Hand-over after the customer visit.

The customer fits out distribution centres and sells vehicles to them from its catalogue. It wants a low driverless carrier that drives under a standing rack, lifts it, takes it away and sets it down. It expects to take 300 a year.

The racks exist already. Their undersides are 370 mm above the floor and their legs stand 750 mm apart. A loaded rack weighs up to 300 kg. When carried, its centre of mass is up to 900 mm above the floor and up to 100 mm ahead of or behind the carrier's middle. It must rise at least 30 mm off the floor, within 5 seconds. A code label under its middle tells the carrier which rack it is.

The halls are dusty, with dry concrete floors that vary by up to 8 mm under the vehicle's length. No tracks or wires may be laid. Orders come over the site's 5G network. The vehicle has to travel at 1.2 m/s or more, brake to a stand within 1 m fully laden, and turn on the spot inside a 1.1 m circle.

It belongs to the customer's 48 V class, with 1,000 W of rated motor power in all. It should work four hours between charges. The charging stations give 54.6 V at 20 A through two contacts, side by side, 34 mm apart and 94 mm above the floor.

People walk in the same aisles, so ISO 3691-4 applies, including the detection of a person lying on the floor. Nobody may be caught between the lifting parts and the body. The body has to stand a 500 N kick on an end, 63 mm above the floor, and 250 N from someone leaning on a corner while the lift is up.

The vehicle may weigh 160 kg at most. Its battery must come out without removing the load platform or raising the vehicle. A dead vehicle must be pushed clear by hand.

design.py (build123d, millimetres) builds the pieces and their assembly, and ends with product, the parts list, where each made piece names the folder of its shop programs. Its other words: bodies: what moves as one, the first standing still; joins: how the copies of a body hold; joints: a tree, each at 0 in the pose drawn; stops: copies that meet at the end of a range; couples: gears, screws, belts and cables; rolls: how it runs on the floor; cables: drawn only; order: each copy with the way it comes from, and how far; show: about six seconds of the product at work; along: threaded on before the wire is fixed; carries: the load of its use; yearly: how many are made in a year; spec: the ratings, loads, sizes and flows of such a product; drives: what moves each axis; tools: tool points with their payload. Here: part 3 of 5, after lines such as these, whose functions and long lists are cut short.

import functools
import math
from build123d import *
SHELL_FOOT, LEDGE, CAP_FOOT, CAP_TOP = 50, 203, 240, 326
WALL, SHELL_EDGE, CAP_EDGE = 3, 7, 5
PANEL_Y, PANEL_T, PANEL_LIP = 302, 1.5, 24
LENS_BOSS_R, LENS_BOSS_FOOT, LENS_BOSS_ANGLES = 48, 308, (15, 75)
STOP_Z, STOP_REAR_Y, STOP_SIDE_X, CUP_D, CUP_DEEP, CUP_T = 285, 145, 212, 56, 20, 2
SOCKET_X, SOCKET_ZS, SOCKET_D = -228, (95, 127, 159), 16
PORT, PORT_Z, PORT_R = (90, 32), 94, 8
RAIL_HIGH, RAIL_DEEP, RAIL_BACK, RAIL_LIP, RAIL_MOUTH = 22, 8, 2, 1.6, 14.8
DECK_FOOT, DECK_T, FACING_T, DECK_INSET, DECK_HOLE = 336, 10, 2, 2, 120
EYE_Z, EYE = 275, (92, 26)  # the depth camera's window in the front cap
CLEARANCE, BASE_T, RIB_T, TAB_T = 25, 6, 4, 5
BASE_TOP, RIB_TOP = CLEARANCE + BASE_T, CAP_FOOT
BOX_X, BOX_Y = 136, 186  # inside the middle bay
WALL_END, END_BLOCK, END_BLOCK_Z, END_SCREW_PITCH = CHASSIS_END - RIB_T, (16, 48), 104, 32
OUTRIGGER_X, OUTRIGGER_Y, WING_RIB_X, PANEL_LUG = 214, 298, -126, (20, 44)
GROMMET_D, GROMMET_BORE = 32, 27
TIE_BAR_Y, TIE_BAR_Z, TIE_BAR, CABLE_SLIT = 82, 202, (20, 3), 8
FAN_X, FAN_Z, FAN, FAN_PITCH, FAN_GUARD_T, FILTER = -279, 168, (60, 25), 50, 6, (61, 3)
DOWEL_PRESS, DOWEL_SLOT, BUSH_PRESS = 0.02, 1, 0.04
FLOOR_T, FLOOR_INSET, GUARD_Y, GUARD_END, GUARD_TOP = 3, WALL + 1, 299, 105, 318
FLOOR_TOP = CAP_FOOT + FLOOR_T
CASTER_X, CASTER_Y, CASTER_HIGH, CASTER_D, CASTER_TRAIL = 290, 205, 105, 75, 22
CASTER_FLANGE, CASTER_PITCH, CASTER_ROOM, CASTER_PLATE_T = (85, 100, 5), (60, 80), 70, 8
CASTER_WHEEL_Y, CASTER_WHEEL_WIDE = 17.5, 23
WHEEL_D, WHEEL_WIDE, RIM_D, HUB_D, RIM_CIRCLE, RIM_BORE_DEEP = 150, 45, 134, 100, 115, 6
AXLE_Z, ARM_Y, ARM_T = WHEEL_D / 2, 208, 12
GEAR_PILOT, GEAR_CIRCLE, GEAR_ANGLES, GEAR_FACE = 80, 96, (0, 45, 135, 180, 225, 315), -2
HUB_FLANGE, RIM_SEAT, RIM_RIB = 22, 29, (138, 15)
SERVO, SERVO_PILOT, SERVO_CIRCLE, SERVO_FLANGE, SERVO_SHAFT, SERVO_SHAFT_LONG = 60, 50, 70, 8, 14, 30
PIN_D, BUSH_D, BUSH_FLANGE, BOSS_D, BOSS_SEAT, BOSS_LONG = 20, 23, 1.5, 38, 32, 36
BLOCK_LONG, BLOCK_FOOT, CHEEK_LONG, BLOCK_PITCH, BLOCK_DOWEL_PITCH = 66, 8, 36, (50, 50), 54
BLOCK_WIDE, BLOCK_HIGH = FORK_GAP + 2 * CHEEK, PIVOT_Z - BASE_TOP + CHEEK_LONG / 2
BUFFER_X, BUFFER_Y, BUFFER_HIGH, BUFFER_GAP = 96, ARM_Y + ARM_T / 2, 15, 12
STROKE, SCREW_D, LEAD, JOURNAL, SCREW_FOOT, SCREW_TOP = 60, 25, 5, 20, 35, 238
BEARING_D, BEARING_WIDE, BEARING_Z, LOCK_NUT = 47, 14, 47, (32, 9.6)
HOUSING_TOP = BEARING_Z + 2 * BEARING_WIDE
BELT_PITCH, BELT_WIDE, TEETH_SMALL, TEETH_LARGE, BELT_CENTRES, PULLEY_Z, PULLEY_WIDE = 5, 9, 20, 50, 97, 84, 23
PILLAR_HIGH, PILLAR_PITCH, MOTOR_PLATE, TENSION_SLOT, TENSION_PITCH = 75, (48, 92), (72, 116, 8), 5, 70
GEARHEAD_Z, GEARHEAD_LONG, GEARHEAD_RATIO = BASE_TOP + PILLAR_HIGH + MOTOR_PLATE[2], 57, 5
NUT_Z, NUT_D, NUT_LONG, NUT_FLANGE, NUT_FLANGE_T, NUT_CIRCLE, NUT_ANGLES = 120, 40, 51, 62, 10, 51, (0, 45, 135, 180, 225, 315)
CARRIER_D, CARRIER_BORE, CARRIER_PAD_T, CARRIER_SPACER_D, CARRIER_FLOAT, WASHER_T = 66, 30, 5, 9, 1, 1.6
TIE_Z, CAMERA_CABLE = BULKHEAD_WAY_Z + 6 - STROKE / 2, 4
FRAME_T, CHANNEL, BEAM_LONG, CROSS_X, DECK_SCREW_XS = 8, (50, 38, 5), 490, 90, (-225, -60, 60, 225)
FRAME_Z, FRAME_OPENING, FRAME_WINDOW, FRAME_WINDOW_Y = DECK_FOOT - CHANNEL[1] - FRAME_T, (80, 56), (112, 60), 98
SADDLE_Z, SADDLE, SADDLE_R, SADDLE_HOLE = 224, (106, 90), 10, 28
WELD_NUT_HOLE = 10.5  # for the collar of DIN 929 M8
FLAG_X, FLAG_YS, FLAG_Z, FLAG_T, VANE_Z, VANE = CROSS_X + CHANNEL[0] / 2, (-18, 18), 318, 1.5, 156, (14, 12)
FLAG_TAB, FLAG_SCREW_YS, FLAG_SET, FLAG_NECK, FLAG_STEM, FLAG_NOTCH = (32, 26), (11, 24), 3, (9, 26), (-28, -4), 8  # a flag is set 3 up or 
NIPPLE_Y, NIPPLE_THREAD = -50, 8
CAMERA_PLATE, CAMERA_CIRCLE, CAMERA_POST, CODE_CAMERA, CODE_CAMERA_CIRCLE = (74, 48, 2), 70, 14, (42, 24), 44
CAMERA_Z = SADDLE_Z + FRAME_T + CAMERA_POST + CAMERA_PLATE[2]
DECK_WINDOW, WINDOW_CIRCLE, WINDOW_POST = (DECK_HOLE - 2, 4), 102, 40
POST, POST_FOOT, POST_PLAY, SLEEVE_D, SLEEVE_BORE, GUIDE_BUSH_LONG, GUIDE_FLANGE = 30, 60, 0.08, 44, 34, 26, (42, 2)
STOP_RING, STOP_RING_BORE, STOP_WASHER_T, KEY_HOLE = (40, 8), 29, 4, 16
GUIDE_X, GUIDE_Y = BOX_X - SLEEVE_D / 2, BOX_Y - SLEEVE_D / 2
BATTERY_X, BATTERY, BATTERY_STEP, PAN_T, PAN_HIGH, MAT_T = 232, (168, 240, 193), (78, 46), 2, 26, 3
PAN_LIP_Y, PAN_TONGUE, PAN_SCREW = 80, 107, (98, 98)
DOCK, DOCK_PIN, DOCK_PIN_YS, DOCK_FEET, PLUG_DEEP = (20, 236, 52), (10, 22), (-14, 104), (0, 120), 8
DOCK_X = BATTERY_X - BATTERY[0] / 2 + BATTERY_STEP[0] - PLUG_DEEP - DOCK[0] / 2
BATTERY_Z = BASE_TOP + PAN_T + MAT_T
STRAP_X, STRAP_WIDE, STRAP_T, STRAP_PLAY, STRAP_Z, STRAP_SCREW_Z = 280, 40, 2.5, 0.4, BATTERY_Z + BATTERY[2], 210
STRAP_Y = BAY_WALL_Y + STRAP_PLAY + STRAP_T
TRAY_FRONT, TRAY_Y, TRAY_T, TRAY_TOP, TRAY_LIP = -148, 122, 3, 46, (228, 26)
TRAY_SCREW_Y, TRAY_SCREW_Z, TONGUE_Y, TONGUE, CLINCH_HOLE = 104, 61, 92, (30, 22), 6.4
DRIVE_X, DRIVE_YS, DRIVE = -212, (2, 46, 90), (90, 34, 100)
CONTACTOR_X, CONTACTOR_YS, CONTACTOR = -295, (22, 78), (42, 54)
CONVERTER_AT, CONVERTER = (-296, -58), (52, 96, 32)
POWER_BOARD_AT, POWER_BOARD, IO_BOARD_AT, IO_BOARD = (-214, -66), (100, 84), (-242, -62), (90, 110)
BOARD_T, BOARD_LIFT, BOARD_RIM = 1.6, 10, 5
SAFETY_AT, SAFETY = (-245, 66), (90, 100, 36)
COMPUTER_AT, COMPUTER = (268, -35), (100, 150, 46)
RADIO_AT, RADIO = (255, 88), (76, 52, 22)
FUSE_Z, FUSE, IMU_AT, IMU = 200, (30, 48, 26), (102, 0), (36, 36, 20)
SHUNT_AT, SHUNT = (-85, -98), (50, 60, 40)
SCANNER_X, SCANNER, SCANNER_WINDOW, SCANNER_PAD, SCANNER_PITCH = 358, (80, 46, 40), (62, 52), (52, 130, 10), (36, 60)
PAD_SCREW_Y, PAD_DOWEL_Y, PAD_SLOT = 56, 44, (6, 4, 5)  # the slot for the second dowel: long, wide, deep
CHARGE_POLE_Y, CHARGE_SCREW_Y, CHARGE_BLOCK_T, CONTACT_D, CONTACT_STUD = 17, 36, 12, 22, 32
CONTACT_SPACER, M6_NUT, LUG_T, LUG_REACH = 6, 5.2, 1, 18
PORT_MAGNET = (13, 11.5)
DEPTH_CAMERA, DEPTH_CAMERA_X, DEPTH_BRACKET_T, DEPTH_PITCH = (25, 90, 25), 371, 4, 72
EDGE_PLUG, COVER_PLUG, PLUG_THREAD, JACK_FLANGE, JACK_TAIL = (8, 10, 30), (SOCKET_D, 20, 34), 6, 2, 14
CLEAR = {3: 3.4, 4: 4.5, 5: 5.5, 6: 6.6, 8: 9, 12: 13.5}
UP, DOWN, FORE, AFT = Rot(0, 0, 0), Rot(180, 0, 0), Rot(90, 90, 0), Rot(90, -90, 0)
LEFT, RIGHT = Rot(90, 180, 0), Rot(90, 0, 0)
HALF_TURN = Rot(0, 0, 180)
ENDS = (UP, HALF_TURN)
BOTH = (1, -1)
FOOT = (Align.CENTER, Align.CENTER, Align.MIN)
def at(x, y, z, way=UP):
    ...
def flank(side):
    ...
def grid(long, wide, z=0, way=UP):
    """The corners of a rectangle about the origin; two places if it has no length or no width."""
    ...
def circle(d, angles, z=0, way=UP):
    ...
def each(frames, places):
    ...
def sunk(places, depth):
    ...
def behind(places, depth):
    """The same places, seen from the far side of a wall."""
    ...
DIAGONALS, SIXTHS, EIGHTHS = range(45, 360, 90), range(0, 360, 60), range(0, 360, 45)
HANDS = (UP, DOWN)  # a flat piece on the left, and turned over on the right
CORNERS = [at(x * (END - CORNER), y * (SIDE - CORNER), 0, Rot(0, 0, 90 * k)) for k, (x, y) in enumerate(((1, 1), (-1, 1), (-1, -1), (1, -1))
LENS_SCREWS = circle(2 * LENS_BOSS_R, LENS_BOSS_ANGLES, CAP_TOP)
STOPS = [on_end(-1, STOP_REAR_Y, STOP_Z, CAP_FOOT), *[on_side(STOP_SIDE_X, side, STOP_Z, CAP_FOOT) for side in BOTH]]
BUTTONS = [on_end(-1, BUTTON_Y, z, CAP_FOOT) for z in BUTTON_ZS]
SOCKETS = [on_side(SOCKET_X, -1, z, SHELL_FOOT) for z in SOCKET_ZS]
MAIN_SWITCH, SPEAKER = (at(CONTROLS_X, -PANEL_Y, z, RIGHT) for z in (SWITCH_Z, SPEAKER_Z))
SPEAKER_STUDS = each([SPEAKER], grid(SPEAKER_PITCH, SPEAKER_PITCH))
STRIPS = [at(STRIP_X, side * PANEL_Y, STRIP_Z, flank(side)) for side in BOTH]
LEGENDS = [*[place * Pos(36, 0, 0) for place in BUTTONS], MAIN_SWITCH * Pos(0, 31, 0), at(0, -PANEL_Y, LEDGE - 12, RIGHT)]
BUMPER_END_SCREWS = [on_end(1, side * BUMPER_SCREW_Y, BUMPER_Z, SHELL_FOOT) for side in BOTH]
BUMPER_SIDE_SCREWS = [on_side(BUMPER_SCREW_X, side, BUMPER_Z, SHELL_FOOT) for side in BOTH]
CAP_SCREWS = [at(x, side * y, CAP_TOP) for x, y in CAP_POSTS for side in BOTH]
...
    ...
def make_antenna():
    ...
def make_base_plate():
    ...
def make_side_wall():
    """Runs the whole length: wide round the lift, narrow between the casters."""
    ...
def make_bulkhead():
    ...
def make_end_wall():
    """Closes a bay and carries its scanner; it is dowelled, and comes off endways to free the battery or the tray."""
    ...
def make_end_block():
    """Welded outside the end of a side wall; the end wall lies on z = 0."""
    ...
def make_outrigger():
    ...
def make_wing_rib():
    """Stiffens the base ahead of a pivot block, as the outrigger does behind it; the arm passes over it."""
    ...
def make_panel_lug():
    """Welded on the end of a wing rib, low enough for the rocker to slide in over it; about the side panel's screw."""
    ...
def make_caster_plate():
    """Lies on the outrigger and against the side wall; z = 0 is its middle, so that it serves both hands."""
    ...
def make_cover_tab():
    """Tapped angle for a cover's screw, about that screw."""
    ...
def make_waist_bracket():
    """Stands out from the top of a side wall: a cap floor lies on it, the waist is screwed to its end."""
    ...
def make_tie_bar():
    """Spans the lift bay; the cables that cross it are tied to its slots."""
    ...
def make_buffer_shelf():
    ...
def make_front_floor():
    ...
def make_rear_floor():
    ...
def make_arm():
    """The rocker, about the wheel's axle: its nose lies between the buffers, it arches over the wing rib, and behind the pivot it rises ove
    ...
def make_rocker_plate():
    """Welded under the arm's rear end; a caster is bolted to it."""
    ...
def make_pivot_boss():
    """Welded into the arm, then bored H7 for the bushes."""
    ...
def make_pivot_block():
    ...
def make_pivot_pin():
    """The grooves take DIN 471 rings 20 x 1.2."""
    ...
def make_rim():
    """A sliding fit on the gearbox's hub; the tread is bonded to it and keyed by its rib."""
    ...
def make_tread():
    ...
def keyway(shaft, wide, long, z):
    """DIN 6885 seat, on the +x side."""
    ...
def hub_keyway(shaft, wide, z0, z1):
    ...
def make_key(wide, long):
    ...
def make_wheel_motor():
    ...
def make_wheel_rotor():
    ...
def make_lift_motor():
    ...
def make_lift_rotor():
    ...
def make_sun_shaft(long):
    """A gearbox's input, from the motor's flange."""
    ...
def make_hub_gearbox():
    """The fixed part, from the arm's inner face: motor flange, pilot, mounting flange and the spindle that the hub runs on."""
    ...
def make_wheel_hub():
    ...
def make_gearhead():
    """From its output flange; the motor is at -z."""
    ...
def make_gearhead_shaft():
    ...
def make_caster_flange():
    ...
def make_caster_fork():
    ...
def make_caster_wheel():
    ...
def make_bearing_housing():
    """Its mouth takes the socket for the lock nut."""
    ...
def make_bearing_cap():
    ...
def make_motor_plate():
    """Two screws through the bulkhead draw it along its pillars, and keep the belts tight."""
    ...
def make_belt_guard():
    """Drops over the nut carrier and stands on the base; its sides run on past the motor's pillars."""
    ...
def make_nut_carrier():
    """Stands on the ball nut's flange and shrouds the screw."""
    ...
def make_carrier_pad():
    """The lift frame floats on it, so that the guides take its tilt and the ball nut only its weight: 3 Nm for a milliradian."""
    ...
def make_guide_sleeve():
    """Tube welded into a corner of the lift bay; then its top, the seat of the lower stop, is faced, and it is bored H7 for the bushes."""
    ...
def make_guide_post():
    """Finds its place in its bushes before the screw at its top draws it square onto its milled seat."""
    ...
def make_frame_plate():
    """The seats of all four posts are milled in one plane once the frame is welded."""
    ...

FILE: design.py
def make_saddle():
    """Welded under the frame plate: it stands on the nut carrier, and the code camera lies deep in it."""
    wide, long = SADDLE
    with BuildPart() as saddle:
        bent(mirrored_x([(wide / 2, FRAME_Z), (wide / 2, SADDLE_Z)])[::-1], FRAME_T, Plane.XZ.offset(-long / 2), long, SADDLE_R)
        holes([Pos(0, 0, SADDLE_Z + FRAME_T)], SADDLE_HOLE, FRAME_T)
        holes(CARRIER_SCREWS, CARRIER_SPACER_D + 2 * CARRIER_FLOAT, FRAME_T)
        holes(CAMERA_POSTS, 4, FRAME_T)
    return saddle.part


def channel(long):
    """Along x, its back at z = 0; in the frame it lies legs down."""
    wide, high, wall = CHANNEL
    plate(mirrored_x([(wide / 2, 0), (wide / 2, high), (wide / 2 - wall, high), (wide / 2 - wall, wall)]), long, Plane.YZ.offset(-long / 2))


def make_long_beam():
    with BuildPart() as beam:
        channel(BEAM_LONG)
        holes([at(x, 0, 0, DOWN) for x in DECK_SCREW_XS], WELD_NUT_HOLE, CHANNEL[2])
        holes(grid(2 * GUIDE_X, 0, 0, DOWN), 22, CHANNEL[2])  # the post screws pass here
    return beam.part


def make_cross_beam():
    with BuildPart() as beam:
        channel(2 * GUIDE_Y - CHANNEL[0])
        holes(each([CROSS_BEAMS[1].inverse()], sunk(each(FLAGS, FLAG_SCREWS), FLAG_T)), 4, CHANNEL[2])
    return beam.part


def make_flag():
    """Hangs in slots on the front cross beam and steps back under the frame plate; its vane passes through a slotted switch."""
    (wide, high), (neck, front), (back, stem) = FLAG_TAB, FLAG_NECK, FLAG_STEM
    knee, foot = FRAME_Z - FLAG_Z - 2 * FLAG_SET, VANE_Z - FLAG_Z - VANE[1] / 2
    blade = [(neck, -high / 2), (neck, knee, 6), (back, knee - 25, 15), (back, foot, 3), (stem + VANE[0], foot), (stem + VANE[0], foot + VANE[1]), (stem, foot + VANE[1]),
             (stem, knee - 35, 6), (front, knee - 15, 15), (front, -high / 2)]
    with BuildPart() as flag:
        bent([(0, wide), (0, -FLAG_T / 2), (front, -FLAG_T / 2)], FLAG_T, Plane.XY.offset(-high / 2), high)
        plate(blade, FLAG_T, Plane.XZ.offset(-FLAG_T / 2))
        windows(FLAG_SCREWS, CLEAR[4], CLEAR[4] + 2 * FLAG_SET, 2.2, FLAG_T)
    return flag.part


def make_ball_screw():
    """Rolled 25 x 5, bought with its end turned for the bearings, key and M20 x 1 lock nut, and a hexagon socket to hold it by."""
    shoulder = PULLEY_Z + PULLEY_WIDE
    with BuildPart() as screw:
        turned([(0, SCREW_FOOT), (JOURNAL - 2, SCREW_FOOT), (JOURNAL, SCREW_FOOT + 1), (JOURNAL, shoulder), (SCREW_D, shoulder), (SCREW_D, SCREW_TOP - 1), (SCREW_D - 2, SCREW_TOP), (0, SCREW_TOP)])
        keyway(JOURNAL, 6, 20, shoulder - 13)
        hexagon(10, SCREW_TOP - 12, SCREW_TOP, Mode.SUBTRACT)
    return screw.part


def make_ball_nut():
    flange, top = NUT_Z + NUT_FLANGE_T, NUT_Z + NUT_LONG
    with BuildPart() as nut:
        turned([(SCREW_D + 0.1, NUT_Z - 2), (36, NUT_Z - 2), (36, NUT_Z), (NUT_FLANGE, NUT_Z), (NUT_FLANGE, flange), (NUT_D - 0.04, flange), (NUT_D - 0.04, top - 1), (NUT_D - 2, top), (SCREW_D + 0.1, top)])
        holes(NUT_SCREWS, CLEAR[6], NUT_FLANGE_T)
        holes([GREASE_PORT], 6, 8)
    return nut.part


def make_grease_elbow():
    """Screwed into the ball nut's port; a tube is pushed into its top."""
    with BuildPart() as elbow:
        rounds([DOWN], 6, 5.5)
        boxes([UP], 9, 9, 13.5)
        rounds(sunk([ELBOW_END], 12), 8, 12)
    return elbow.part


def make_grease_nipple():
    """DIN 71412 A head; it stands free below the deck's hole, and its tail under the frame plate takes the tube to the ball nut."""
    with BuildPart() as nipple:
        turned([(0, -FRAME_T - 8), (6, -FRAME_T - 8), (6, -FRAME_T), (NIPPLE_THREAD, -FRAME_T), (NIPPLE_THREAD, 4), (4.5, 6), (4.5, 9), (6.5, 10.5), (6.5, 12), (3, 14), (0, 14)])
        hexagon(11, 0, 4)
    return nipple.part


def make_inner_ring():
    with BuildPart() as ring:
        turned([(JOURNAL, 0, 1), (29, 0), (29, 3), (33.4, 3, 2), (33.4, BEARING_WIDE - 3, 2), (29, BEARING_WIDE - 3), (29, BEARING_WIDE), (JOURNAL, BEARING_WIDE, 1)])
    return ring.part


def make_outer_ring():
    """With its balls and a lip seal at each side."""
    wide = BEARING_WIDE
    near = [(33.5, 3, 2), (38, 3), (38, 1.7), (29.1, 1.7), (29.1, 0.5), (38, 0.5), (38, 0), (BEARING_D, 0, 1)]
    with BuildPart() as ring:
        turned(near + [(d, wide - z, *r) for d, z, *r in reversed(near)])
    return ring.part


def make_lock_nut():
    """Its nylon ring locks it; it needs no grub screw."""
    d, high = LOCK_NUT
    with BuildPart() as nut:
        turned([(JOURNAL, 0), (d, 0), (d, high - 2), (d - 4, high), (JOURNAL, high)])
        boxes(circle(d, range(0, 360, 90)), 4, 4, high, Mode.SUBTRACT)
    return nut.part


def pulley_d(teeth):
    """Over the tips of an HTD 5M pulley."""
    return teeth * BELT_PITCH / math.pi - 1.14


def pulley(teeth, bore, key, hub):
    d = pulley_d(teeth)
    with BuildPart() as wheel:
        rounds([UP], d, PULLEY_WIDE)
        rounds(circle(d - 1, [360 * k / teeth for k in range(teeth)]), 3.1, PULLEY_WIDE, Mode.SUBTRACT)
        rounds([UP, Pos(0, 0, PULLEY_WIDE - 1)], d + 6, 1)
        if hub:
            rounds([DOWN], 28, hub)
        holes([Pos(0, 0, PULLEY_WIDE)], bore, PULLEY_WIDE + hub)
        hub_keyway(bore, key, -hub, PULLEY_WIDE)
    return wheel.part


def make_screw_pulley():
    return pulley(TEETH_LARGE, JOURNAL, 6, PULLEY_Z - HOUSING_TOP)


def make_motor_pulley():
    return pulley(TEETH_SMALL, SERVO_SHAFT, 5, 0)


def band(large, small, centres, thick, wide):
    """Lies taut round two radii, the small one toward -x."""
    wrap = math.degrees(math.acos((small - large) / centres))
    with BuildPart() as loop:
        with BuildSketch():
            for back, mode in ((thick, Mode.ADD), (0, Mode.SUBTRACT)):
                with BuildLine():
                    a = CenterArc((0, 0), large + back, -wrap, 2 * wrap)
                    b = CenterArc((-centres, 0), small + back, wrap, 360 - 2 * wrap)
                    Line(a @ 1, b @ 0)
                    Line(b @ 1, a @ 0)
                make_face(mode=mode)
        extrude(amount=wide)
    return loop.part


def make_belt():
    """Two run side by side, and either holds the load alone: 90 N at the rated force."""
    return band(pulley_d(TEETH_LARGE) / 2, pulley_d(TEETH_SMALL) / 2, BELT_CENTRES, 1.7, BELT_WIDE)


def make_cable_tie():
    """Holds the code camera's cable to the nut carrier."""
    return band(CARRIER_D / 2, CAMERA_CABLE / 2 + 0.2, (CARRIER_D + CAMERA_CABLE) / 2 + 0.2, 1.3, 4.8)


# Mountings of the electrics


def make_battery_pan():
    """A drawer: it slides in over the base with the pack on it, and is screwed down by its two tongues."""
    long, wide = BATTERY[0] / 2 + PAN_T + 1, BATTERY[1] / 2 + PAN_T + 1
    with BuildPart() as pan:
        bent(mirrored_x([(long, PAN_HIGH), (long, 0)])[::-1], PAN_T, Plane.XZ.offset(-PAN_LIP_Y), 2 * PAN_LIP_Y)
        bent(mirrored_x([(wide, PAN_HIGH), (wide, 0)])[::-1], PAN_T, Plane.YZ.offset(10 - long), 2 * long - 20)
        for side in BOTH:
            near, far = side * (PAN_LIP_Y + 4), side * (wide - 10)
            plate([(long - 10, near), (PAN_TONGUE, near, 4), (PAN_TONGUE, far, 4), (long - 10, far)], PAN_T)
        holes(PAN_HOLES, CLEAR[5], PAN_T)
    return pan.part


def make_battery_mat():
    with BuildPart() as mat:
        slab(BATTERY[0] - 14, BATTERY[1] - 6, 5, 0, MAT_T)
    return mat.part


def make_battery_strap():
    out, top = STRAP_Y, STRAP_Z + STRAP_T
    with BuildPart() as strap:
        bent(mirrored_x([(out, STRAP_SCREW_Z - 12), (out, top)]), STRAP_T, Plane.YZ.offset(STRAP_X - STRAP_WIDE / 2), STRAP_WIDE)
        windows(STRAP_SCREWS, CLEAR[4], CLEAR[4] + 4, 2.2, STRAP_T)  # pressed down on the pack, then screwed; slackened, it lets the pack slide
    return strap.part


def make_tray():
    """A drawer on two skids: its tongues enter the bulkhead, and its lip is screwed to the end wall from outside."""
    (wide, high), (root, reach), under, back = TRAY_LIP, TONGUE, TRAY_TOP - TRAY_T, 12 - WALL_END
    with BuildPart() as tray:
        bent(mirrored_x([(TRAY_Y, BASE_TOP), (TRAY_Y, TRAY_TOP)]), TRAY_T, Plane.YZ.offset(back), TRAY_FRONT - back)
        bent([(-WALL_END, TRAY_TOP + high), (-WALL_END, under), (back, under)], TRAY_T, Plane.XZ.offset(-wide / 2), wide)
        for side in BOTH:
            tongue = mirrored_y([(TRAY_FRONT + reach, 6, 3), (1 - BOX_X, root / 2), (TRAY_FRONT, root / 2)])
            plate(tongue, TRAY_T, Plane((0, side * TONGUE_Y, under)))
        holes(TRAY_NUTS, CLINCH_HOLE, TRAY_T)
        holes(TRAY_UNIT_SCREWS, CLEAR[4], TRAY_T)
        holes(sunk(POWER_STANDOFFS, -TRAY_T), 4.2, TRAY_T)
        windows([Pos(DRIVE_X, (a + b) / 2, TRAY_TOP) for a, b in zip(DRIVE_YS, DRIVE_YS[1:])], 80, 10, 4, TRAY_T)  # air rises between the drives
    return tray.part


def make_scanner_pad():
    """Dowelled to the shelf, so that a scanner returns to its place: a hole on one dowel locates it, a slot on the other aims it."""
    thick, (long, wide, deep) = SCANNER_PAD[2], PAD_SLOT
    with BuildPart() as pad:
        slab(*SCANNER_PAD[:2], 5, 0, thick)
        holes(PAD_SCREWS, CLEAR[4], thick)
        holes(PAD_DOWELS[:1], wide, thick)
        with BuildSketch():
            with Locations((0, PAD_DOWEL_Y)):
                SlotOverall(long, wide, rotation=90)
        extrude(amount=deep, mode=Mode.SUBTRACT)
        holes(grid(*SCANNER_PITCH, thick), CLEAR[4], thick)
        holes(grid(*SCANNER_PITCH, 0, DOWN), 8, SCANNER_SCREWS[0].position.Z)
    return pad.part


def make_charge_block():
    thick = CHARGE_BLOCK_T
    with BuildPart() as block:
        slab(PORT[0] - 4, PORT[1] - 4, PORT_R - 2, 0, thick)
        holes(sunk(CHARGE_POLES, -thick), CLEAR[6], thick)
        holes(sunk(CHARGE_SCREWS, -thick), CLEAR[3], thick)
        holes(sunk(CHARGE_SCREWS, -thick), 6.5, 6)
    return block.part


def make_charge_contact():
    """Silver-plated head on an M6 stud; the cable's lug is clamped between two nuts."""
    with BuildPart() as contact:
        turned([(0, -CONTACT_STUD), (4.6, -CONTACT_STUD), (6, 0.7 - CONTACT_STUD), (6, 0), (CONTACT_D, 0), (CONTACT_D, 3), (CONTACT_D - 4, 5), (0, 5)])
    return contact.part


def make_depth_bracket():
    x = DEPTH_CAMERA_X
    with BuildPart() as bracket:
        bent([(x - 30, FLOOR_TOP), (x, FLOOR_TOP), (x, EYE_Z + 10)], DEPTH_BRACKET_T, Plane.XZ.offset(-45), 90)
        holes(sunk(DEPTH_FEET, -DEPTH_BRACKET_T), 4, DEPTH_BRACKET_T)
        holes(DEPTH_SCREWS, CLEAR[3], DEPTH_BRACKET_T)
    return bracket.part


def board(size, screws):
    with BuildPart() as laminate:
        slab(*size, 3, 0, BOARD_T)
        holes(sunk(screws, -BOARD_T), 3.2, BOARD_T)
    return laminate.part


def make_power_board():
    return board(POWER_BOARD, POWER_BOARD_HOLES)


def make_io_board():
    return board(IO_BOARD, IO_BOARD_HOLES)


LIGHT_BOARD = [(64, -10), (64, 20), (57, 37), (37, 57), (20, 64), (-10, 64), (-10, 40), (20, 32), (32, 20), (40, -10)]


def make_light_board():
    with BuildPart() as laminate:
        plate(LIGHT_BOARD, BOARD_T)
        holes(sunk(LENS_SCREWS, CAP_TOP - BOARD_T), 3.2, BOARD_T)
    return laminate.part


# Bought electrics, each on z = 0, with its plugs

UNIT_THREAD = 8


def unit(size, feet):
    """A case with M4 holes in its underside."""
    slab(*size[:2], 3, 0, size[2])
    holes(grid(*feet, 0, DOWN), 4, UNIT_THREAD)

def make_battery():
    long, wide, high = BATTERY
    step = high - BATTERY_STEP[1]
    with BuildPart() as battery:
        slab(long, wide, 8, 0, high)
        boxes([Pos((BATTERY_STEP[0] - long) / 2, 0, step)], BATTERY_STEP[0], wide, high, Mode.SUBTRACT)
        plugs(BATTERY_PLUGS, 30, 22, PLUG_DEEP)
        rounds(each([Pos(-BATTERY_X, 0, -BATTERY_Z)], DOCK_PINS), DOCK_PIN[0] + 0.4, DOCK_PIN[1] + 2, Mode.SUBTRACT)
        windows([*[at(20, side * 70, high, Rot(0, 0, 90)) for side in BOTH], at(long / 2, 0, high / 2, FORE)], 70, 26, 8, 18)  # grips
    return battery.part


def make_battery_dock():
    """Hangs from the front floor; its pins lead the pack onto its floating contacts."""
    d, long = DOCK_PIN
    with BuildPart() as dock:
        slab(*DOCK[:2], 3, CAP_FOOT - DOCK[2], CAP_FOOT, Pos(DOCK_X, 0, 0))
        plugs(DOCK_PLUGS, 30, 22, PLUG_DEEP)
        rounds(DOCK_PINS, d, long - 6)
        with Locations(*sunk(DOCK_PINS, 6 - long)):
            Cone(d / 2, d / 2 - 3, 6, align=FOOT)
        holes(sunk(DOCK_SCREWS, FLOOR_T), 4, UNIT_THREAD)
    return dock.part


def make_servo_drive():
    long, wide, high = DRIVE
    with BuildPart() as drive:
        unit(DRIVE, DRIVE_FEET)
        plugs(DRIVE_PLUGS, 16, 22, 10)
        boxes([Pos(x, wide / 2 - 3, 0) for x in range(-36, 37, 8)], 4, 6, high, Mode.SUBTRACT)
    return drive.part


def make_contactor():
    d, high = CONTACTOR
    with BuildPart() as contactor:
        rounds([UP], d, high)
        rounds(sunk(CONTACTOR_POLES, 8), 12, 8)
        plugs([CONTACTOR_COIL], 8, 10, 6)
        holes(grid(*CONTACTOR_FEET, 0, DOWN), 4, UNIT_THREAD)
    return contactor.part


def make_converter():
    with BuildPart() as converter:
        unit(CONVERTER, CONVERTER_FEET)
        plugs(CONVERTER_PLUGS, 20, 12, 10)
        boxes([Pos(0, y, CONVERTER[2] - 8) for y in range(-24, 25, 8)], CONVERTER[0], 4, 8, Mode.SUBTRACT)
    return converter.part


def make_safety_controller():
    with BuildPart() as controller:
        unit(SAFETY, SAFETY_FEET)
        plugs(SAFETY_STRIPS, SAFETY[1] - 8, 22, 8)
    return controller.part


def make_computer():
    long, wide, high = COMPUTER
    with BuildPart() as computer:
        unit(COMPUTER, COMPUTER_FEET)
        boxes([Pos(0, y, high - 12) for y in range(-66, 67, 11)], long, 7, 12, Mode.SUBTRACT)
        plugs(COMPUTER_PLUGS, 15, 14, 6)
    return computer.part


def make_radio():
    with BuildPart() as radio:
        unit(RADIO, RADIO_FEET)
        plugs(RADIO_PLUGS, 10, 10, 6)
    return radio.part


def eared(size):
    """A case with two ears for M4 screws."""
    slab(*size[:2], 3, 0, size[2])
    slab(16, size[1] + 24, 3, 0, 4)
    holes(grid(0, size[1] + 12, 4), CLEAR[4], 4)


def make_fuse_holder():
    with BuildPart() as holder:
        eared(FUSE)
        rounds(sunk(FUSE_POLES, 8), 12, 8)
    return holder.part


def make_inertial_unit():
    with BuildPart() as imu:
        eared(IMU)
        rounds(sunk([IMU_PLUG], 8), 10, 8)
    return imu.part


def make_shunt_regulator():
    """The base plate is its heat sink."""
    with BuildPart() as shunt:
        eared(SHUNT)
        plugs([SHUNT_PLUG], 16, 12, 8)
    return shunt.part


def make_scanner():
    """The scan plane lies 60 above its foot: 7 over the ledge, as low as the slot allows."""
    (wide, base, hood), (low, high) = SCANNER, SCANNER_WINDOW
    with BuildPart() as scanner:
        slab(wide, wide, 14, 0, base)
        chamfer(scanner.faces().sort_by(Axis.Z)[-1].edges(), 3)
        turned([(0, base), (low + 4, base), (low + 4, base + 3), (low, base + 3), (high, base + hood - 6), (high + 2, base + hood - 6), (high + 2, base + hood, 2), (0, base + hood)])
        rounds(sunk(SCANNER_PLUGS, 1), 14, 1)
        holes(grid(*SCANNER_PITCH, 0, DOWN), 4, UNIT_THREAD)
    return scanner.part


def make_depth_camera():
    deep, wide, high = DEPTH_CAMERA
    with BuildPart() as camera:
        slab(wide, high, 12, 0, deep)
        holes([Pos(x, 0, deep) for x in (-30, -10, 20)], 10, 1)
        holes(grid(45, 0, 0, DOWN), 3, 5)
    return camera.part


def make_code_camera():
    """Stands on its back; the ring light lies round the lens."""
    wide, high = CODE_CAMERA
    with BuildPart() as camera:
        slab(wide, wide, 4, 0, high)
        holes([Pos(0, 0, high)], wide - 4, 1)
        turned([(0, high - 1), (23, high - 1), (23, high + 7), (19, high + 7), (15, high + 4), (0, high + 5)])
        plugs([CODE_CAMERA_PLUG], 14, 12, 6)
        holes(circle(CODE_CAMERA_CIRCLE, DIAGONALS, 0, DOWN), 3, 6)
    return camera.part


def make_limit_switch():
    with BuildPart() as switch:
        slab(32, 7, 2, 0, 3)
        boxes([UP], 14, 7, 22)
        boxes([Pos(0, 0, 9)], 5, 7, 13, Mode.SUBTRACT)
        plugs([LIMIT_PLUG], 12, 7, 8)
        holes(grid(24, 0, 3), CLEAR[3], 3)
    return switch.part


def make_fan():
    wide, deep = FAN
    with BuildPart() as fan:
        slab(wide, wide, 4, 0, deep)
        holes([Pos(0, 0, deep)], wide - 3, deep)
        rounds([UP], 26, deep - 2)
        boxes([Rot(0, 0, 360 * k / 7) * Pos(20.5, 0, 6) * Rot(35, 0, 0) for k in range(7)], 18, 1.2, 16)
        holes(grid(FAN_PITCH, FAN_PITCH, deep), CLEAR[4], deep)
    return fan.part


def make_fan_guard():
    wide, thick = FILTER[0] + 3, FAN_GUARD_T
    with BuildPart() as guard:
        slab(wide, wide, 4, 0, thick)
        for d in (56, 42, 28):
            revolve(outline([(d / 2, 0), (d / 2, thick), (d / 2 - 5, thick), (d / 2 - 5, 0)], Plane.XZ), Axis.Z, mode=Mode.SUBTRACT)
        boxes([Rot(0, 0, 45), Rot(0, 0, -45)], wide, 2, thick)
        holes([DOWN], *FILTER)
        holes(grid(FAN_PITCH, FAN_PITCH, thick), CLEAR[4], thick)
    return guard.part


def make_filter_mat():
    with BuildPart() as mat:
        rounds([UP], *FILTER)
    return mat.part


def make_port_magnet():
    """A pot on its tapped bush."""
    d, high = PORT_MAGNET
    with BuildPart() as magnet:
        turned([(3, 0), (6, 0), (6, 7), (d, 7), (d, high), (0, high), (0, 6), (3, 6)])
    return magnet.part


def make_ring_lug():
    with BuildPart() as lug:
        rounds([UP], 12, LUG_T)
        boxes([Pos(6, 0, 0)], 12, 5, LUG_T)
        rounds(sunk([LUG_END], 9), 6, 9)
        holes([Pos(0, 0, LUG_T)], 6.4, LUG_T)
    return lug.part


# Standard parts


def make_screw(standard, d, long):
    """The head bears on z = 0; a countersunk head or a set screw ends there."""
    tip = [(0, -long), (d - 0.2 * min(d, 5), -long), (d, 0.1 * min(d, 5) - long)]
    with BuildPart() as screw:
        if standard == "ISO4762":
            head = {3: 5.5, 4: 7, 5: 8.5, 6: 10, 8: 13, 12: 18}[d]
            turned(tip + [(d, 0), (head, 0), (head, 0.9 * d), (0.9 * head, d), (0, d)])
            hexagon({3: 2.5, 4: 3, 5: 4, 6: 5, 8: 6, 12: 10}[d], 0.45 * d, d, Mode.SUBTRACT)
        elif standard == "ISO7380":
            head = {3: 5.7, 4: 7.6, 5: 9.5, 6: 10.5, 8: 14}[d]
            turned(tip + [(d, 0), (head, 0), (head, 0.1 * d), (0.8 * head, 0.38 * d), (0.45 * head, 0.55 * d), (0, 0.55 * d)])
            hexagon({3: 2, 4: 2.5, 5: 3, 6: 4, 8: 5}[d], 0.2 * d, d, Mode.SUBTRACT)
        elif standard == "ISO4026":
            turned(tip + [(d, 0), (0, 0)])
            hexagon(d / 2, -2, 0, Mode.SUBTRACT)
        elif standard == "ISO10642":
            turned(tip + [(d, -0.62 * d), (2.24 * d, 0), (0, 0)])
            hexagon({4: 2.5, 5: 3, 8: 5}[d], -0.4 * d, 0, Mode.SUBTRACT)
        else:
            turned([(0, -long), (0.6, -long), (d, 0.8 * d - long), (d, 0), (5.5, 0), (5.5, 1.4), (3.6, 2.4), (0, 2.4)])
    return screw.part


def make_ring(bore, outside, thick):
    """A washer, a spacer or a press-in standoff."""
    with BuildPart() as ring:
        turned([(bore, 0), (outside, 0), (outside, thick), (bore, thick)])
    return ring.part


def make_pin(d, long):
    with BuildPart() as pin:
        turned([(0, 0), (0.8 * d, 0), (d, 0.1 * d), (d, long - 0.1 * d), (0.8 * d, long), (0, long)])
    return pin.part


def make_nut(d):
    across, high = {3: (5.5, 2.4), 6: (10, M6_NUT)}[d]
    with BuildPart() as nut:
        hexagon(across, 0, high)
        holes([Pos(0, 0, high)], d, high)
    return nut.part


def make_weld_nut():
    """DIN 929 M8, on its face; the collar centres it in its hole."""
    high, collar = 6.5, 0.9
    with BuildPart() as nut:
        hexagon(14, 0, high)
        rounds([DOWN], WELD_NUT_HOLE - 0.1, collar)
        holes([Pos(0, 0, high)], 8, high + collar)
    return nut.part


def make_clinch_nut():
    """M5; its shank is pressed into the sheet."""
    with BuildPart() as nut:
        turned([(5, -0.9), (CLINCH_HOLE, -0.9), (CLINCH_HOLE, 0), (8.7, 0), (8.7, 2), (5, 2)])
    return nut.part


def make_clip(groove, outside, thick, mouth):
    """An open retaining ring."""
    with BuildPart() as clip:
        turned([(groove, 0), (outside, 0), (outside, thick), (groove, thick)])
        boxes([Pos(outside / 2, 0, 0)], outside, mouth, thick, Mode.SUBTRACT)
    return clip.part


def make_standoff(d, across, long, stud):
    """Hexagon spacer, tapped at the top; below it has a stud, or is tapped too."""
    with BuildPart() as standoff:
        hexagon(across, 0, long)
        holes([Pos(0, 0, long)] + [DOWN] * (not stud), d, min(long - 2, 14))
        if stud:
            rounds([DOWN], d, stud)
    return standoff.part


def make_studded(d, high, thread, stud):
    """A rubber buffer on its stud."""
    with BuildPart() as part:
        turned([(0, -stud), (thread, -stud), (thread, 0), (d, 0), (d, high), (0, high)])
    return part.part


def make_bush(bore, d, long, flange, thick):
    """So long over all; the flange stands on z = 0."""
    with BuildPart() as bush:
        turned([(bore, thick), (flange, thick), (flange, 0), (d, 0), (d, thick + 1 - long), (d - 1, thick - long), (bore, thick - long)])
    return bush.part


def make_grommet(wall):
    with BuildPart() as grommet:
        turned([(GROMMET_BORE, 1.5, 1), (GROMMET_D + 4, 1.5), (GROMMET_D + 4, 0), (GROMMET_D, 0), (GROMMET_D, -wall), (GROMMET_D + 1.2, -wall), (GROMMET_D - 1, -wall - 2), (GROMMET_BORE, -wall - 2, 1)])
    return grommet.part


# Screws by their job: standard, size, length, places
FLOOR_BOARDS = sunk(POWER_STANDOFFS + IO_STANDOFFS, -BOARD_LIFT - BOARD_T)
SCREWS = {
    "Caster bolt": ("ISO4762", 8, 14, each(CASTERS, CASTER_BOLTS)),
    "Gearbox screw": ("ISO4762", 6, 20, each(AXLES, circle(GEAR_CIRCLE, GEAR_ANGLES, 0, DOWN))),
    "Motor screw": ("ISO4762", 5, 16, each(SERVOS, circle(SERVO_CIRCLE, DIAGONALS, -SERVO_FLANGE, DOWN))),
    "Rim screw": ("ISO4762", 5, 45, each(AXLES, circle(RIM_CIRCLE, EIGHTHS, RIM_SEAT + WHEEL_WIDE - RIM_BORE_DEEP))),
    "Block screw": ("ISO4762", 6, 14, BLOCK_SCREWS),
    "Stop screw": ("ISO4762", 8, 20, sunk(POST_FEET, -STOP_WASHER_T)),
    "End wall screw": ("ISO4762", 6, 16, each(ENDS, END_SCREWS)),
    "Housing screw": ("ISO4762", 6, 16, HOUSING_SCREWS),
    "Bearing cap screw": ("ISO10642", 4, 12, BEARING_CAP_SCREWS),
    "Nut screw": ("ISO4762", 6, 25, NUT_SCREWS),
    "Gearhead screw": ("ISO10642", 5, 16, each([GEARHEAD], circle(SERVO_CIRCLE, DIAGONALS, MOTOR_PLATE[2]))),
    "Pulley screw": ("ISO4762", 5, 12, sunk([GEARHEAD], -SERVO_SHAFT_LONG - 2)),
    "Pillar screw": ("ISO4762", 6, 20, sunk(PILLARS, BASE_TOP - GEARHEAD_Z - WASHER_T)),
    "Tension screw": ("ISO4762", 4, 16, TENSION_SCREWS),
    "Belt guard screw": ("ISO7380", 4, 8, BELT_GUARD_SCREWS),
    "Carrier screw": ("ISO4762", 6, 30, sunk(CARRIER_SCREWS, -WASHER_T)),
    "Post screw": ("ISO4762", 12, 25, sunk(GUIDES, -FRAME_Z - FRAME_T)),
    "Flag screw": ("ISO7380", 4, 8, each(FLAGS, FLAG_SCREWS)),
    "Limit screw": ("ISO7380", 3, 6, LIMIT_SCREWS),
    "Deck screw": ("ISO10642", 8, 25, DECK_SCREWS),
    "Skirt screw": ("ISO7380", 5, 10, each(ENDS, SKIRT_SCREWS)),
    "Camera plate screw": ("ISO7380", 4, 8, CAMERA_PLATE_SCREWS),
    "Window screw": ("ISO7380", 4, 10, WINDOW_SCREWS),
    "Code camera screw": ("ISO7380", 3, 6, CODE_CAMERA_SCREWS),
    "Fuse screw": ("ISO7380", 4, 8, FUSE_SCREWS),
    "Inertial screw": ("ISO7380", 4, 10, IMU_SCREWS),
    "Shunt screw": ("ISO7380", 4, 10, SHUNT_SCREWS),
    "Tray unit screw": ("ISO7380", 4, 8, TRAY_UNIT_SCREWS),
    "Tray screw": ("ISO7380", 5, 10, TRAY_SCREWS),
    "Board screw": ("ISO7380", 3, 6, FLOOR_BOARDS),
    "Fan screw": ("ISO4762", 4, 35, sunk(FAN_HOLES, -FAN[1] - FAN_GUARD_T)),
    "Pan screw": ("ISO7380", 5, 8, PAN_SCREWS),
    "Dock screw": ("ISO7380", 4, 10, DOCK_SCREWS),
    "Strap screw": ("ISO7380", 4, 8, STRAP_SCREWS),
    "Scanner screw": ("ISO4762", 4, 10, each(ENDS, each([SCANNER_SEAT], SCANNER_SCREWS))),
    "Pad screw": ("ISO4762", 4, 16, each(ENDS, each([SCANNER_SEAT], sunk(PAD_SCREWS, -PANEL_T)))),
    "Charge block screw": ("ISO4762", 3, 10, sunk(each([PORT_PLACE], CHARGE_SCREWS), 6 - CHARGE_BLOCK_T)),
    "Magnet stud": ("ISO4026", 3, 8, sunk(each([HALF_TURN * PORT_PLACE], CHARGE_SCREWS), RIB_T - 8)),
    "Panel top screw": ("ISO7380", 5, 10, PANEL_TOP_SCREWS),
    "Panel foot screw": ("ISO7380", 5, 8, [*PANEL_FOOT_SCREWS, SEAM_SCREW]),
    "Shell screw": ("ISO7380", 5, 12, each(ENDS, SHELL_SCREWS)),
    "Bumper end screw": ("ISO7380", 5, 10, each(ENDS, sunk(BUMPER_END_SCREWS, -RAIL_BACK))),
    "Bumper side screw": ("ISO7380", 5, 16, each(ENDS, sunk(BUMPER_SIDE_SCREWS, -RAIL_BACK))),
    "Floor screw": ("ISO7380", 5, 10, each(ENDS, FLOOR_SCREWS)),
    "Front unit screw": ("ISO7380", 4, 8, FRONT_UNIT_SCREWS),
    "Rear unit screw": ("ISO7380", 4, 8, REAR_UNIT_SCREWS),
    "Depth camera screw": ("ISO7380", 3, 8, DEPTH_SCREWS),
    "Post foot screw": ("ISO7380", 5, 10, each(ENDS, behind(CAP_SCREWS, CAP_TOP - CAP_FOOT))),
    "Cap screw": ("ISO7380", 5, 10, each(ENDS, CAP_SCREWS)),
    "Lens screw": ("TAPPING", 2.9, 9.5, each(CORNERS, LENS_SCREWS)),
    "Light board screw": ("TAPPING", 2.9, 9.5, each(CORNERS, behind(LENS_SCREWS, CAP_TOP - LENS_BOSS_FOOT + BOARD_T))),
}
GROMMETS = [*each(ENDS, BULKHEAD_GROMMETS), *each(ENDS, WALL_GROMMETS)]
ALL_END_BLOCKS = each(ENDS, END_BLOCKS)
EDGE_PLUGS, COVER_PLUGS = sunk(EDGE_JACKS, -JACK_FLANGE), [place * Rot(0, 0, turn) for place, turn in zip(sunk(COVER_JACKS, -JACK_FLANGE), (0, 180))]
BEARINGS = [Pos(0, 0, BEARING_Z + k * BEARING_WIDE) for k in range(2)]
PIVOT_ENDS = [UP, DOWN]
WELD_NUTS = behind(DECK_SCREWS, DECK_T + CHANNEL[2])
REAR_PORT = HALF_TURN * PORT_PLACE


def put(piece, places):
    return [place * piece for place in places]


def screws(name):
    *size, places = SCREWS[name]
    return put(make_screw(*size), places)


if __name__ == "__main__":
    assembly = Compound(children=[
        UP * make_base_plate(),  # Base plate-1
        *put(make_side_wall(), ENDS),  # Side wall
        *put(make_bulkhead(), ENDS),  # Bulkhead
        *put(make_end_wall(), ENDS),  # End wall
        *put(make_end_block(), ALL_END_BLOCKS),  # End block
        *put(make_pin(6, 12), sunk(ALL_END_BLOCKS, 12 - RIB_T)),  # Wall dowel
        *screws("End wall screw"),  # End wall screw
        *put(make_outrigger(), [at(x * (OUTRIGGER_X + RIB_T / 2), 0, 0, end) for x in BOTH for end in ENDS]),  # Outrigger
        *put(make_wing_rib(), [at(WING_RIB_X, 0, 0, end) for end in ENDS]),  # Wing rib
        *put(make_panel_lug(), PANEL_LUGS),  # Panel lug
        *put(make_caster_plate(), [at(0, 0, CASTER_HIGH + CASTER_PLATE_T / 2, hand) for hand in HANDS]),  # Caster plate
        *put(make_cover_tab(), each(ENDS, SHELL_TABS) + PANEL_TABS),  # Cover tab
        *put(make_waist_bracket(), each(ENDS, SHELL_BRACKETS) + PANEL_BRACKETS),  # Waist bracket
        *put(make_tie_bar(), grid(0, 2 * TIE_BAR_Y, TIE_BAR_Z, RIGHT)),  # Tie bar
        *put(make_buffer_shelf(), [Pos(buffer.position) * end for buffer, end in zip(UPPER_BUFFERS, ENDS)]),  # Buffer shelf
        *put(make_grommet(RIB_T), GROMMETS),  # Grommet
        *put(make_grommet(FLOOR_T), each(ENDS, FLOOR_GROMMETS)),  # Floor grommet
        *put(make_studded(20, BUFFER_HIGH, 6, BASE_T), LOWER_BUFFERS + UPPER_BUFFERS),  # Buffer
        *put(make_caster_flange(), CASTERS),  # Caster flange
        *put(make_caster_fork(), CASTERS),  # Caster fork
        *put(make_caster_wheel(), each(CASTERS, [CASTER_AXLE * at(0, side * CASTER_WHEEL_Y, 0, flank(side)) for side in BOTH])),  # Caster wheel
        *screws("Caster bolt"),  # Caster bolt

        *put(make_arm(), [at(0, y, AXLE_Z, RIGHT) for y in (ARM_Y + ARM_T, -ARM_Y)]),  # Arm
        *put(make_rocker_plate(), CASTERS[2:]),  # Rocker plate
        *put(make_pivot_boss(), PIVOTS),  # Pivot boss
        *put(make_bush(PIN_D, BUSH_D + BUSH_PRESS, 16.5, 30, BUSH_FLANGE), each(PIVOTS, sunk(PIVOT_ENDS, -BOSS_LONG / 2))),  # Pivot bush
        *put(make_pivot_block(), BLOCKS),  # Pivot block
        *put(make_pivot_pin(), PIVOTS),  # Pivot pin
        *put(make_clip(19, 25, 1.2, 3), each(PIVOTS, sunk(PIVOT_ENDS, -BLOCK_WIDE / 2 - 0.05))),  # Circlip
        *screws("Block screw"),  # Block screw
        *put(make_pin(6, BLOCK_FOOT + BASE_T), sunk(BLOCK_DOWELS, BLOCK_FOOT + BASE_T)),  # Block dowel
        *put(make_hub_gearbox(), AXLES),  # Hub gearbox
        *put(make_wheel_hub(), AXLES),  # Wheel hub
        *put(make_sun_shaft(67.5), SERVOS[:2]),  # Wheel sun shaft
        *screws("Gearbox screw"),  # Gearbox screw
        *put(make_wheel_motor(), SERVOS[:2]),  # Wheel motor
        *put(make_wheel_rotor(), SERVOS[:2]),  # Wheel rotor
        *put(make_key(5, 18), each(SERVOS, [Pos(SERVO_SHAFT / 2 - 3, 0, 19)])),  # Motor key
        *screws("Motor screw"),  # Motor screw
        *put(make_rim(), sunk(AXLES, -RIM_SEAT)),  # Rim
        *put(make_tread(), sunk(AXLES, -RIM_SEAT)),  # Tread
        *screws("Rim screw"),  # Rim screw

        *put(make_guide_sleeve(), GUIDES),  # Guide sleeve
        *put(make_bush(POST + POST_PLAY, SLEEVE_BORE + BUSH_PRESS, GUIDE_BUSH_LONG, *GUIDE_FLANGE), GUIDE_BUSHES),  # Guide bush
        *put(make_guide_post(), GUIDES),  # Guide post
        *put(make_ring(STOP_RING_BORE, *STOP_RING), STOP_RINGS),  # Stop ring
        *put(make_ring(CLEAR[8], STOP_RING[0], STOP_WASHER_T), POST_FEET),  # Stop washer
        *screws("Stop screw"),  # Stop screw
        UP * make_bearing_housing(),  # Bearing housing-1
        *put(make_pin(8, 16), sunk(HOUSING_DOWELS, 16)),  # Housing dowel
        *screws("Housing screw"),  # Housing screw
        *put(make_outer_ring(), BEARINGS),  # Outer ring
        *put(make_inner_ring(), BEARINGS),  # Inner ring
        UP * make_bearing_cap(),  # Bearing cap-1
        *screws("Bearing cap screw"),  # Bearing cap screw
        UP * make_ball_screw(),  # Ball screw-1
        UP * make_ball_nut(),  # Ball nut-1
        GREASE_PORT * make_grease_elbow(),  # Grease elbow-1
        NIPPLE_PLACE * make_grease_nipple(),  # Grease nipple-1
        Pos(0, 0, BEARING_Z - LOCK_NUT[1]) * make_lock_nut(),  # Lock nut-1
        Pos(JOURNAL / 2 - 3.6, 0, PULLEY_Z + PULLEY_WIDE - 13) * make_key(6, 20),  # Screw key-1
        Pos(0, 0, PULLEY_Z) * make_screw_pulley(),  # Screw pulley-1

        UP * make_nut_carrier(),  # Nut carrier-1
        Pos(0, 0, SADDLE_Z - CARRIER_PAD_T) * make_carrier_pad(),  # Carrier pad-1
        *put(make_ring(6.4, CARRIER_SPACER_D, FRAME_T + CARRIER_PAD_T), sunk(CARRIER_SCREWS, FRAME_T + CARRIER_PAD_T)),  # Carrier spacer
        *put(make_ring(6.4, 18, WASHER_T), CARRIER_SCREWS),  # Carrier washer
        *screws("Nut screw"),  # Nut screw
        *put(make_standoff(6, 13, PILLAR_HIGH, BASE_T), PILLARS),  # Pillar
        Pos(GEARHEAD.position) * make_motor_plate(),  # Motor plate-1
        *put(make_ring(6.4, 12, WASHER_T), sunk(PILLARS, BASE_TOP - GEARHEAD_Z)),  # Pillar washer
        *screws("Pillar screw"),  # Pillar screw
        *screws("Tension screw"),  # Tension screw
        GEARHEAD * make_gearhead(),  # Gearhead-1
        GEARHEAD * make_gearhead_shaft(),  # Gearhead shaft-1
        SERVOS[2] * make_sun_shaft(40.6),  # Lift sun shaft-1
        *screws("Gearhead screw"),  # Gearhead screw
        SERVOS[2] * make_lift_motor(),  # Lift motor-1
        SERVOS[2] * make_lift_rotor(),  # Lift rotor-1
        GEARHEAD * Pos(SERVO_SHAFT / 2 - 3, 0, 20) * make_key(5, 16),  # Gearhead key-1
        GEARHEAD * Pos(0, 0, SERVO_SHAFT_LONG - PULLEY_WIDE) * make_motor_pulley(),  # Motor pulley-1
        GEARHEAD * Pos(0, 0, SERVO_SHAFT_LONG) * make_ring(5.5, 20, 2),  # Pulley washer-1
        *screws("Pulley screw"),  # Pulley screw
        *put(make_belt(), BELTS),  # Belt
        UP * make_belt_guard(),  # Belt guard-1
        *screws("Belt guard screw"),  # Belt guard screw
        at(0, 0, TIE_Z, Rot(0, 0, -90)) * make_cable_tie(),  # Cable tie-1
        UP * make_frame_plate(),  # Frame plate-1
        UP * make_saddle(),  # Saddle-1
        *put(make_long_beam(), grid(0, 2 * GUIDE_Y, DECK_FOOT, DOWN)),  # Long beam
        *put(make_cross_beam(), CROSS_BEAMS),  # Cross beam
        *put(make_weld_nut(), WELD_NUTS),  # Weld nut
        *screws("Carrier screw"),  # Carrier screw
        *screws("Post screw"),  # Post screw
        *put(make_flag(), FLAGS),  # Flag
        *screws("Flag screw"),  # Flag screw
        *put(make_limit_switch(), LIMIT_SWITCHES),  # Limit switch
        *screws("Limit screw"),  # Limit screw
        UP * make_deck(),  # Deck-1
        UP * make_deck_facing(),  # Deck facing-1
        *screws("Deck screw"),  # Deck screw
        *put(make_skirt(), ENDS),  # Skirt
        *screws("Skirt screw"),  # Skirt screw
        UP * make_camera_plate(),  # Camera plate-1
        *put(make_standoff(4, 7, CAMERA_POST, 6), CAMERA_POSTS),  # Camera post
        *screws("Camera plate screw"),  # Camera plate screw
        Pos(0, 0, CAMERA_Z) * make_code_camera(),  # Code camera-1
        *screws("Code camera screw"),  # Code camera screw
        *put(make_standoff(4, 7, WINDOW_POST, 6), WINDOW_POSTS),  # Window post
        UP * make_deck_window(),  # Deck window-1
        *screws("Window screw"),  # Window screw

        Pos(BATTERY_X, 0, BASE_TOP) * make_battery_pan(),  # Battery pan-1
        *screws("Pan screw"),  # Pan screw
        Pos(BATTERY_X, 0, BASE_TOP + PAN_T) * make_battery_mat(),  # Battery mat-1
        Pos(BATTERY_X, 0, BATTERY_Z) * make_battery(),  # Battery-1
        UP * make_battery_dock(),  # Battery dock-1
        *screws("Dock screw"),  # Dock screw
        UP * make_battery_strap(),  # Battery strap-1
        *screws("Strap screw"),  # Strap screw
        FUSE_PLACE * make_fuse_holder(),  # Main fuse-1
        *screws("Fuse screw"),  # Fuse screw
        IMU_PLACE * make_inertial_unit(),  # Inertial unit-1
        *screws("Inertial screw"),  # Inertial screw
        SHUNT_PLACE * make_shunt_regulator(),  # Shunt regulator-1
        *screws("Shunt screw"),  # Shunt screw
        UP * make_tray(),  # Tray-1
        *put(make_clinch_nut(), TRAY_NUTS),  # Tray nut
        *screws("Tray screw"),  # Tray screw
        *put(make_servo_drive(), DRIVES),  # Servo drive
        *put(make_contactor(), CONTACTORS),  # Contactor
        Pos(*CONVERTER_AT, TRAY_TOP) * make_converter(),  # Converter-1
        *screws("Tray unit screw"),  # Tray unit screw
        *put(make_ring(3, 4.2, BOARD_LIFT), POWER_STANDOFFS + IO_STANDOFFS),  # Board standoff
        Pos(*POWER_BOARD_AT, TRAY_TOP - TRAY_T + BOARD_LIFT) * make_power_board(),  # Power board-1
        Pos(*IO_BOARD_AT, CAP_FOOT + BOARD_LIFT) * make_io_board(),  # IO board-1
        *screws("Board screw"),  # Board screw
        FAN_PLACE * make_fan(),  # Fan-1
        FAN_PLACE * Pos(0, 0, FAN[1]) * make_filter_mat(),  # Filter mat-1
        FAN_PLACE * Pos(0, 0, FAN[1]) * make_fan_guard(),  # Fan guard-1
        *screws("Fan screw"),  # Fan screw
        *put(make_scanner_pad(), each(ENDS, [SCANNER_SEAT])),  # Scanner pad
        *put(make_pin(4, 8), each(ENDS, each([SCANNER_SEAT], sunk(PAD_DOWELS, SCANNER_PAD[2] + RIB_T)))),  # Pad dowel
        *put(make_waist_filler(), each(ENDS, sunk([SCANNER_SEAT], -SCANNER_PAD[2]))),  # Waist filler
        *screws("Pad screw"),  # Pad screw
        *put(make_scanner(), each(ENDS, sunk([SCANNER_SEAT], -SCANNER_PAD[2]))),  # Scanner
        *screws("Scanner screw"),  # Scanner screw
        PORT_PLACE * make_charge_block(),  # Charge block-1
        *put(make_charge_contact(), sunk(each([PORT_PLACE], CHARGE_POLES), -CHARGE_BLOCK_T)),  # Charge contact
        *put(make_ring(6.4, 15, CONTACT_SPACER), CONTACT_BACKS),  # Contact spacer
        *put(make_nut(6), sunk(LUGS, M6_NUT) + sunk(LUGS, -LUG_T)),  # Contact nut
        *put(make_ring_lug(), LUGS),  # Ring lug
        *screws("Charge block screw"),  # Charge block screw
        *put(make_panel_socket(), each([REAR_PORT], CHARGE_POLES)),  # Charge socket
        *screws("Magnet stud"),  # Magnet stud
        *put(make_port_magnet(), each([REAR_PORT], CHARGE_SCREWS)),  # Port magnet
        REAR_PORT * Pos(0, 0, PORT_MAGNET[1]) * make_port_cover(),  # Port cover-1

        UP * make_front_shell(),  # Front shell-1
        UP * make_rear_shell(),  # Rear shell-1
        *put(make_shell_pad(), SHELL_PADS),  # Shell pad
        *put(make_bumper_backing(), BUMPER_BACKINGS),  # Bumper backing
        *screws("Shell screw"),  # Shell screw
        *put(make_panel_socket(), SOCKETS),  # Service socket
        *put(make_panel_nut(SOCKET_D), behind(SOCKETS, WALL) + behind(each([REAR_PORT], CHARGE_POLES), RIB_T) + behind(COVER_JACKS[:1], FLOOR_T) + behind(COVER_JACKS[1:], RIB_T)),  # Socket nut
        *put(make_bumper_rail(), ENDS),  # Bumper rail
        *screws("Bumper end screw"),  # Bumper end screw
        *screws("Bumper side screw"),  # Bumper side screw
        *put(make_sensing_edge(), ENDS),  # Sensing edge
        *put(make_jack(EDGE_PLUG[0]), EDGE_JACKS),  # Bumper socket
        *put(make_panel_nut(EDGE_PLUG[0]), behind(EDGE_JACKS, RIB_T)),  # Bumper socket nut
        *put(make_edge_plug(), EDGE_PLUGS),  # Bumper plug
        *put(make_jack(SOCKET_D), COVER_JACKS),  # Cover socket
        *put(make_cover_plug(), COVER_PLUGS),  # Cover plug
        UP * make_left_panel(),  # Left panel-1
        UP * make_right_panel(),  # Right panel-1
        UP * make_control_panel(),  # Control panel-1
        *put(make_slot_guard(), ENDS),  # Slot guard
        SEAM_PLACE * make_seam_strap(),  # Seam strap-1
        *screws("Panel top screw"),  # Panel top screw
        *screws("Panel foot screw"),  # Panel foot screw
        *put(make_dark_strip(), STRIPS),  # Dark strip
        *put(make_antenna(), behind(STRIPS, 0)),  # Antenna
        MAIN_SWITCH * make_main_switch(),  # Main switch-1
        MAIN_SWITCH * make_switch_handle(),  # Switch handle-1
        MAIN_SWITCH * make_switch_block(),  # Switch block-1
        *put(make_panel_nut(22), behind(STOPS, CUP_DEEP + CUP_T) + behind([MAIN_SWITCH], PANEL_T)),  # Switch nut
        *put(make_speaker(), behind([SPEAKER], PANEL_T)),  # Speaker
        *put(make_pin(3, 10), behind(SPEAKER_STUDS, 0)),  # Speaker stud
        *put(make_nut(3), behind(SPEAKER_STUDS, PANEL_T + 2)),  # Speaker nut
        *put(make_legend_plate(), LEGENDS),  # Legend plate

        UP * make_front_floor(),  # Front floor-1
        UP * make_rear_floor(),  # Rear floor-1
        *screws("Floor screw"),  # Floor screw
        Pos(*COMPUTER_AT, FLOOR_TOP) * make_computer(),  # Computer-1
        Pos(*RADIO_AT, FLOOR_TOP) * make_radio(),  # Radio-1
        UP * make_depth_bracket(),  # Depth bracket-1
        at(DEPTH_CAMERA_X, 0, EYE_Z, FORE) * make_depth_camera(),  # Depth camera-1
        *screws("Depth camera screw"),  # Depth camera screw
        *screws("Front unit screw"),  # Front unit screw
        Pos(*SAFETY_AT, FLOOR_TOP) * make_safety_controller(),  # Safety controller-1
        *screws("Rear unit screw"),  # Rear unit screw
        *put(make_standoff(5, 10, CAP_TOP - WALL - FLOOR_TOP, 0), each(ENDS, sunk(CAP_SCREWS, CAP_TOP - FLOOR_TOP))),  # Cap post
        *screws("Post foot screw"),  # Post foot screw
        UP * make_front_cap(),  # Front cap-1
        UP * make_rear_cap(),  # Rear cap-1
        *screws("Cap screw"),  # Cap screw
        UP * make_crush_strip(),  # Crush strip-1
        UP * make_rear_crush_strip(),  # Rear crush strip-1
        *put(make_light_lens(), CORNERS),  # Light lens
        *screws("Lens screw"),  # Lens screw
        *put(make_light_board(), sunk(CORNERS, BOARD_T - LENS_BOSS_FOOT)),  # Light board
        *screws("Light board screw"),  # Light board screw
        *put(make_button_cup(), STOPS),  # Button cup
        *put(make_stop_button(), sunk(STOPS, CUP_DEEP)),  # Stop button
        *put(make_push_button(), BUTTONS),  # Push button
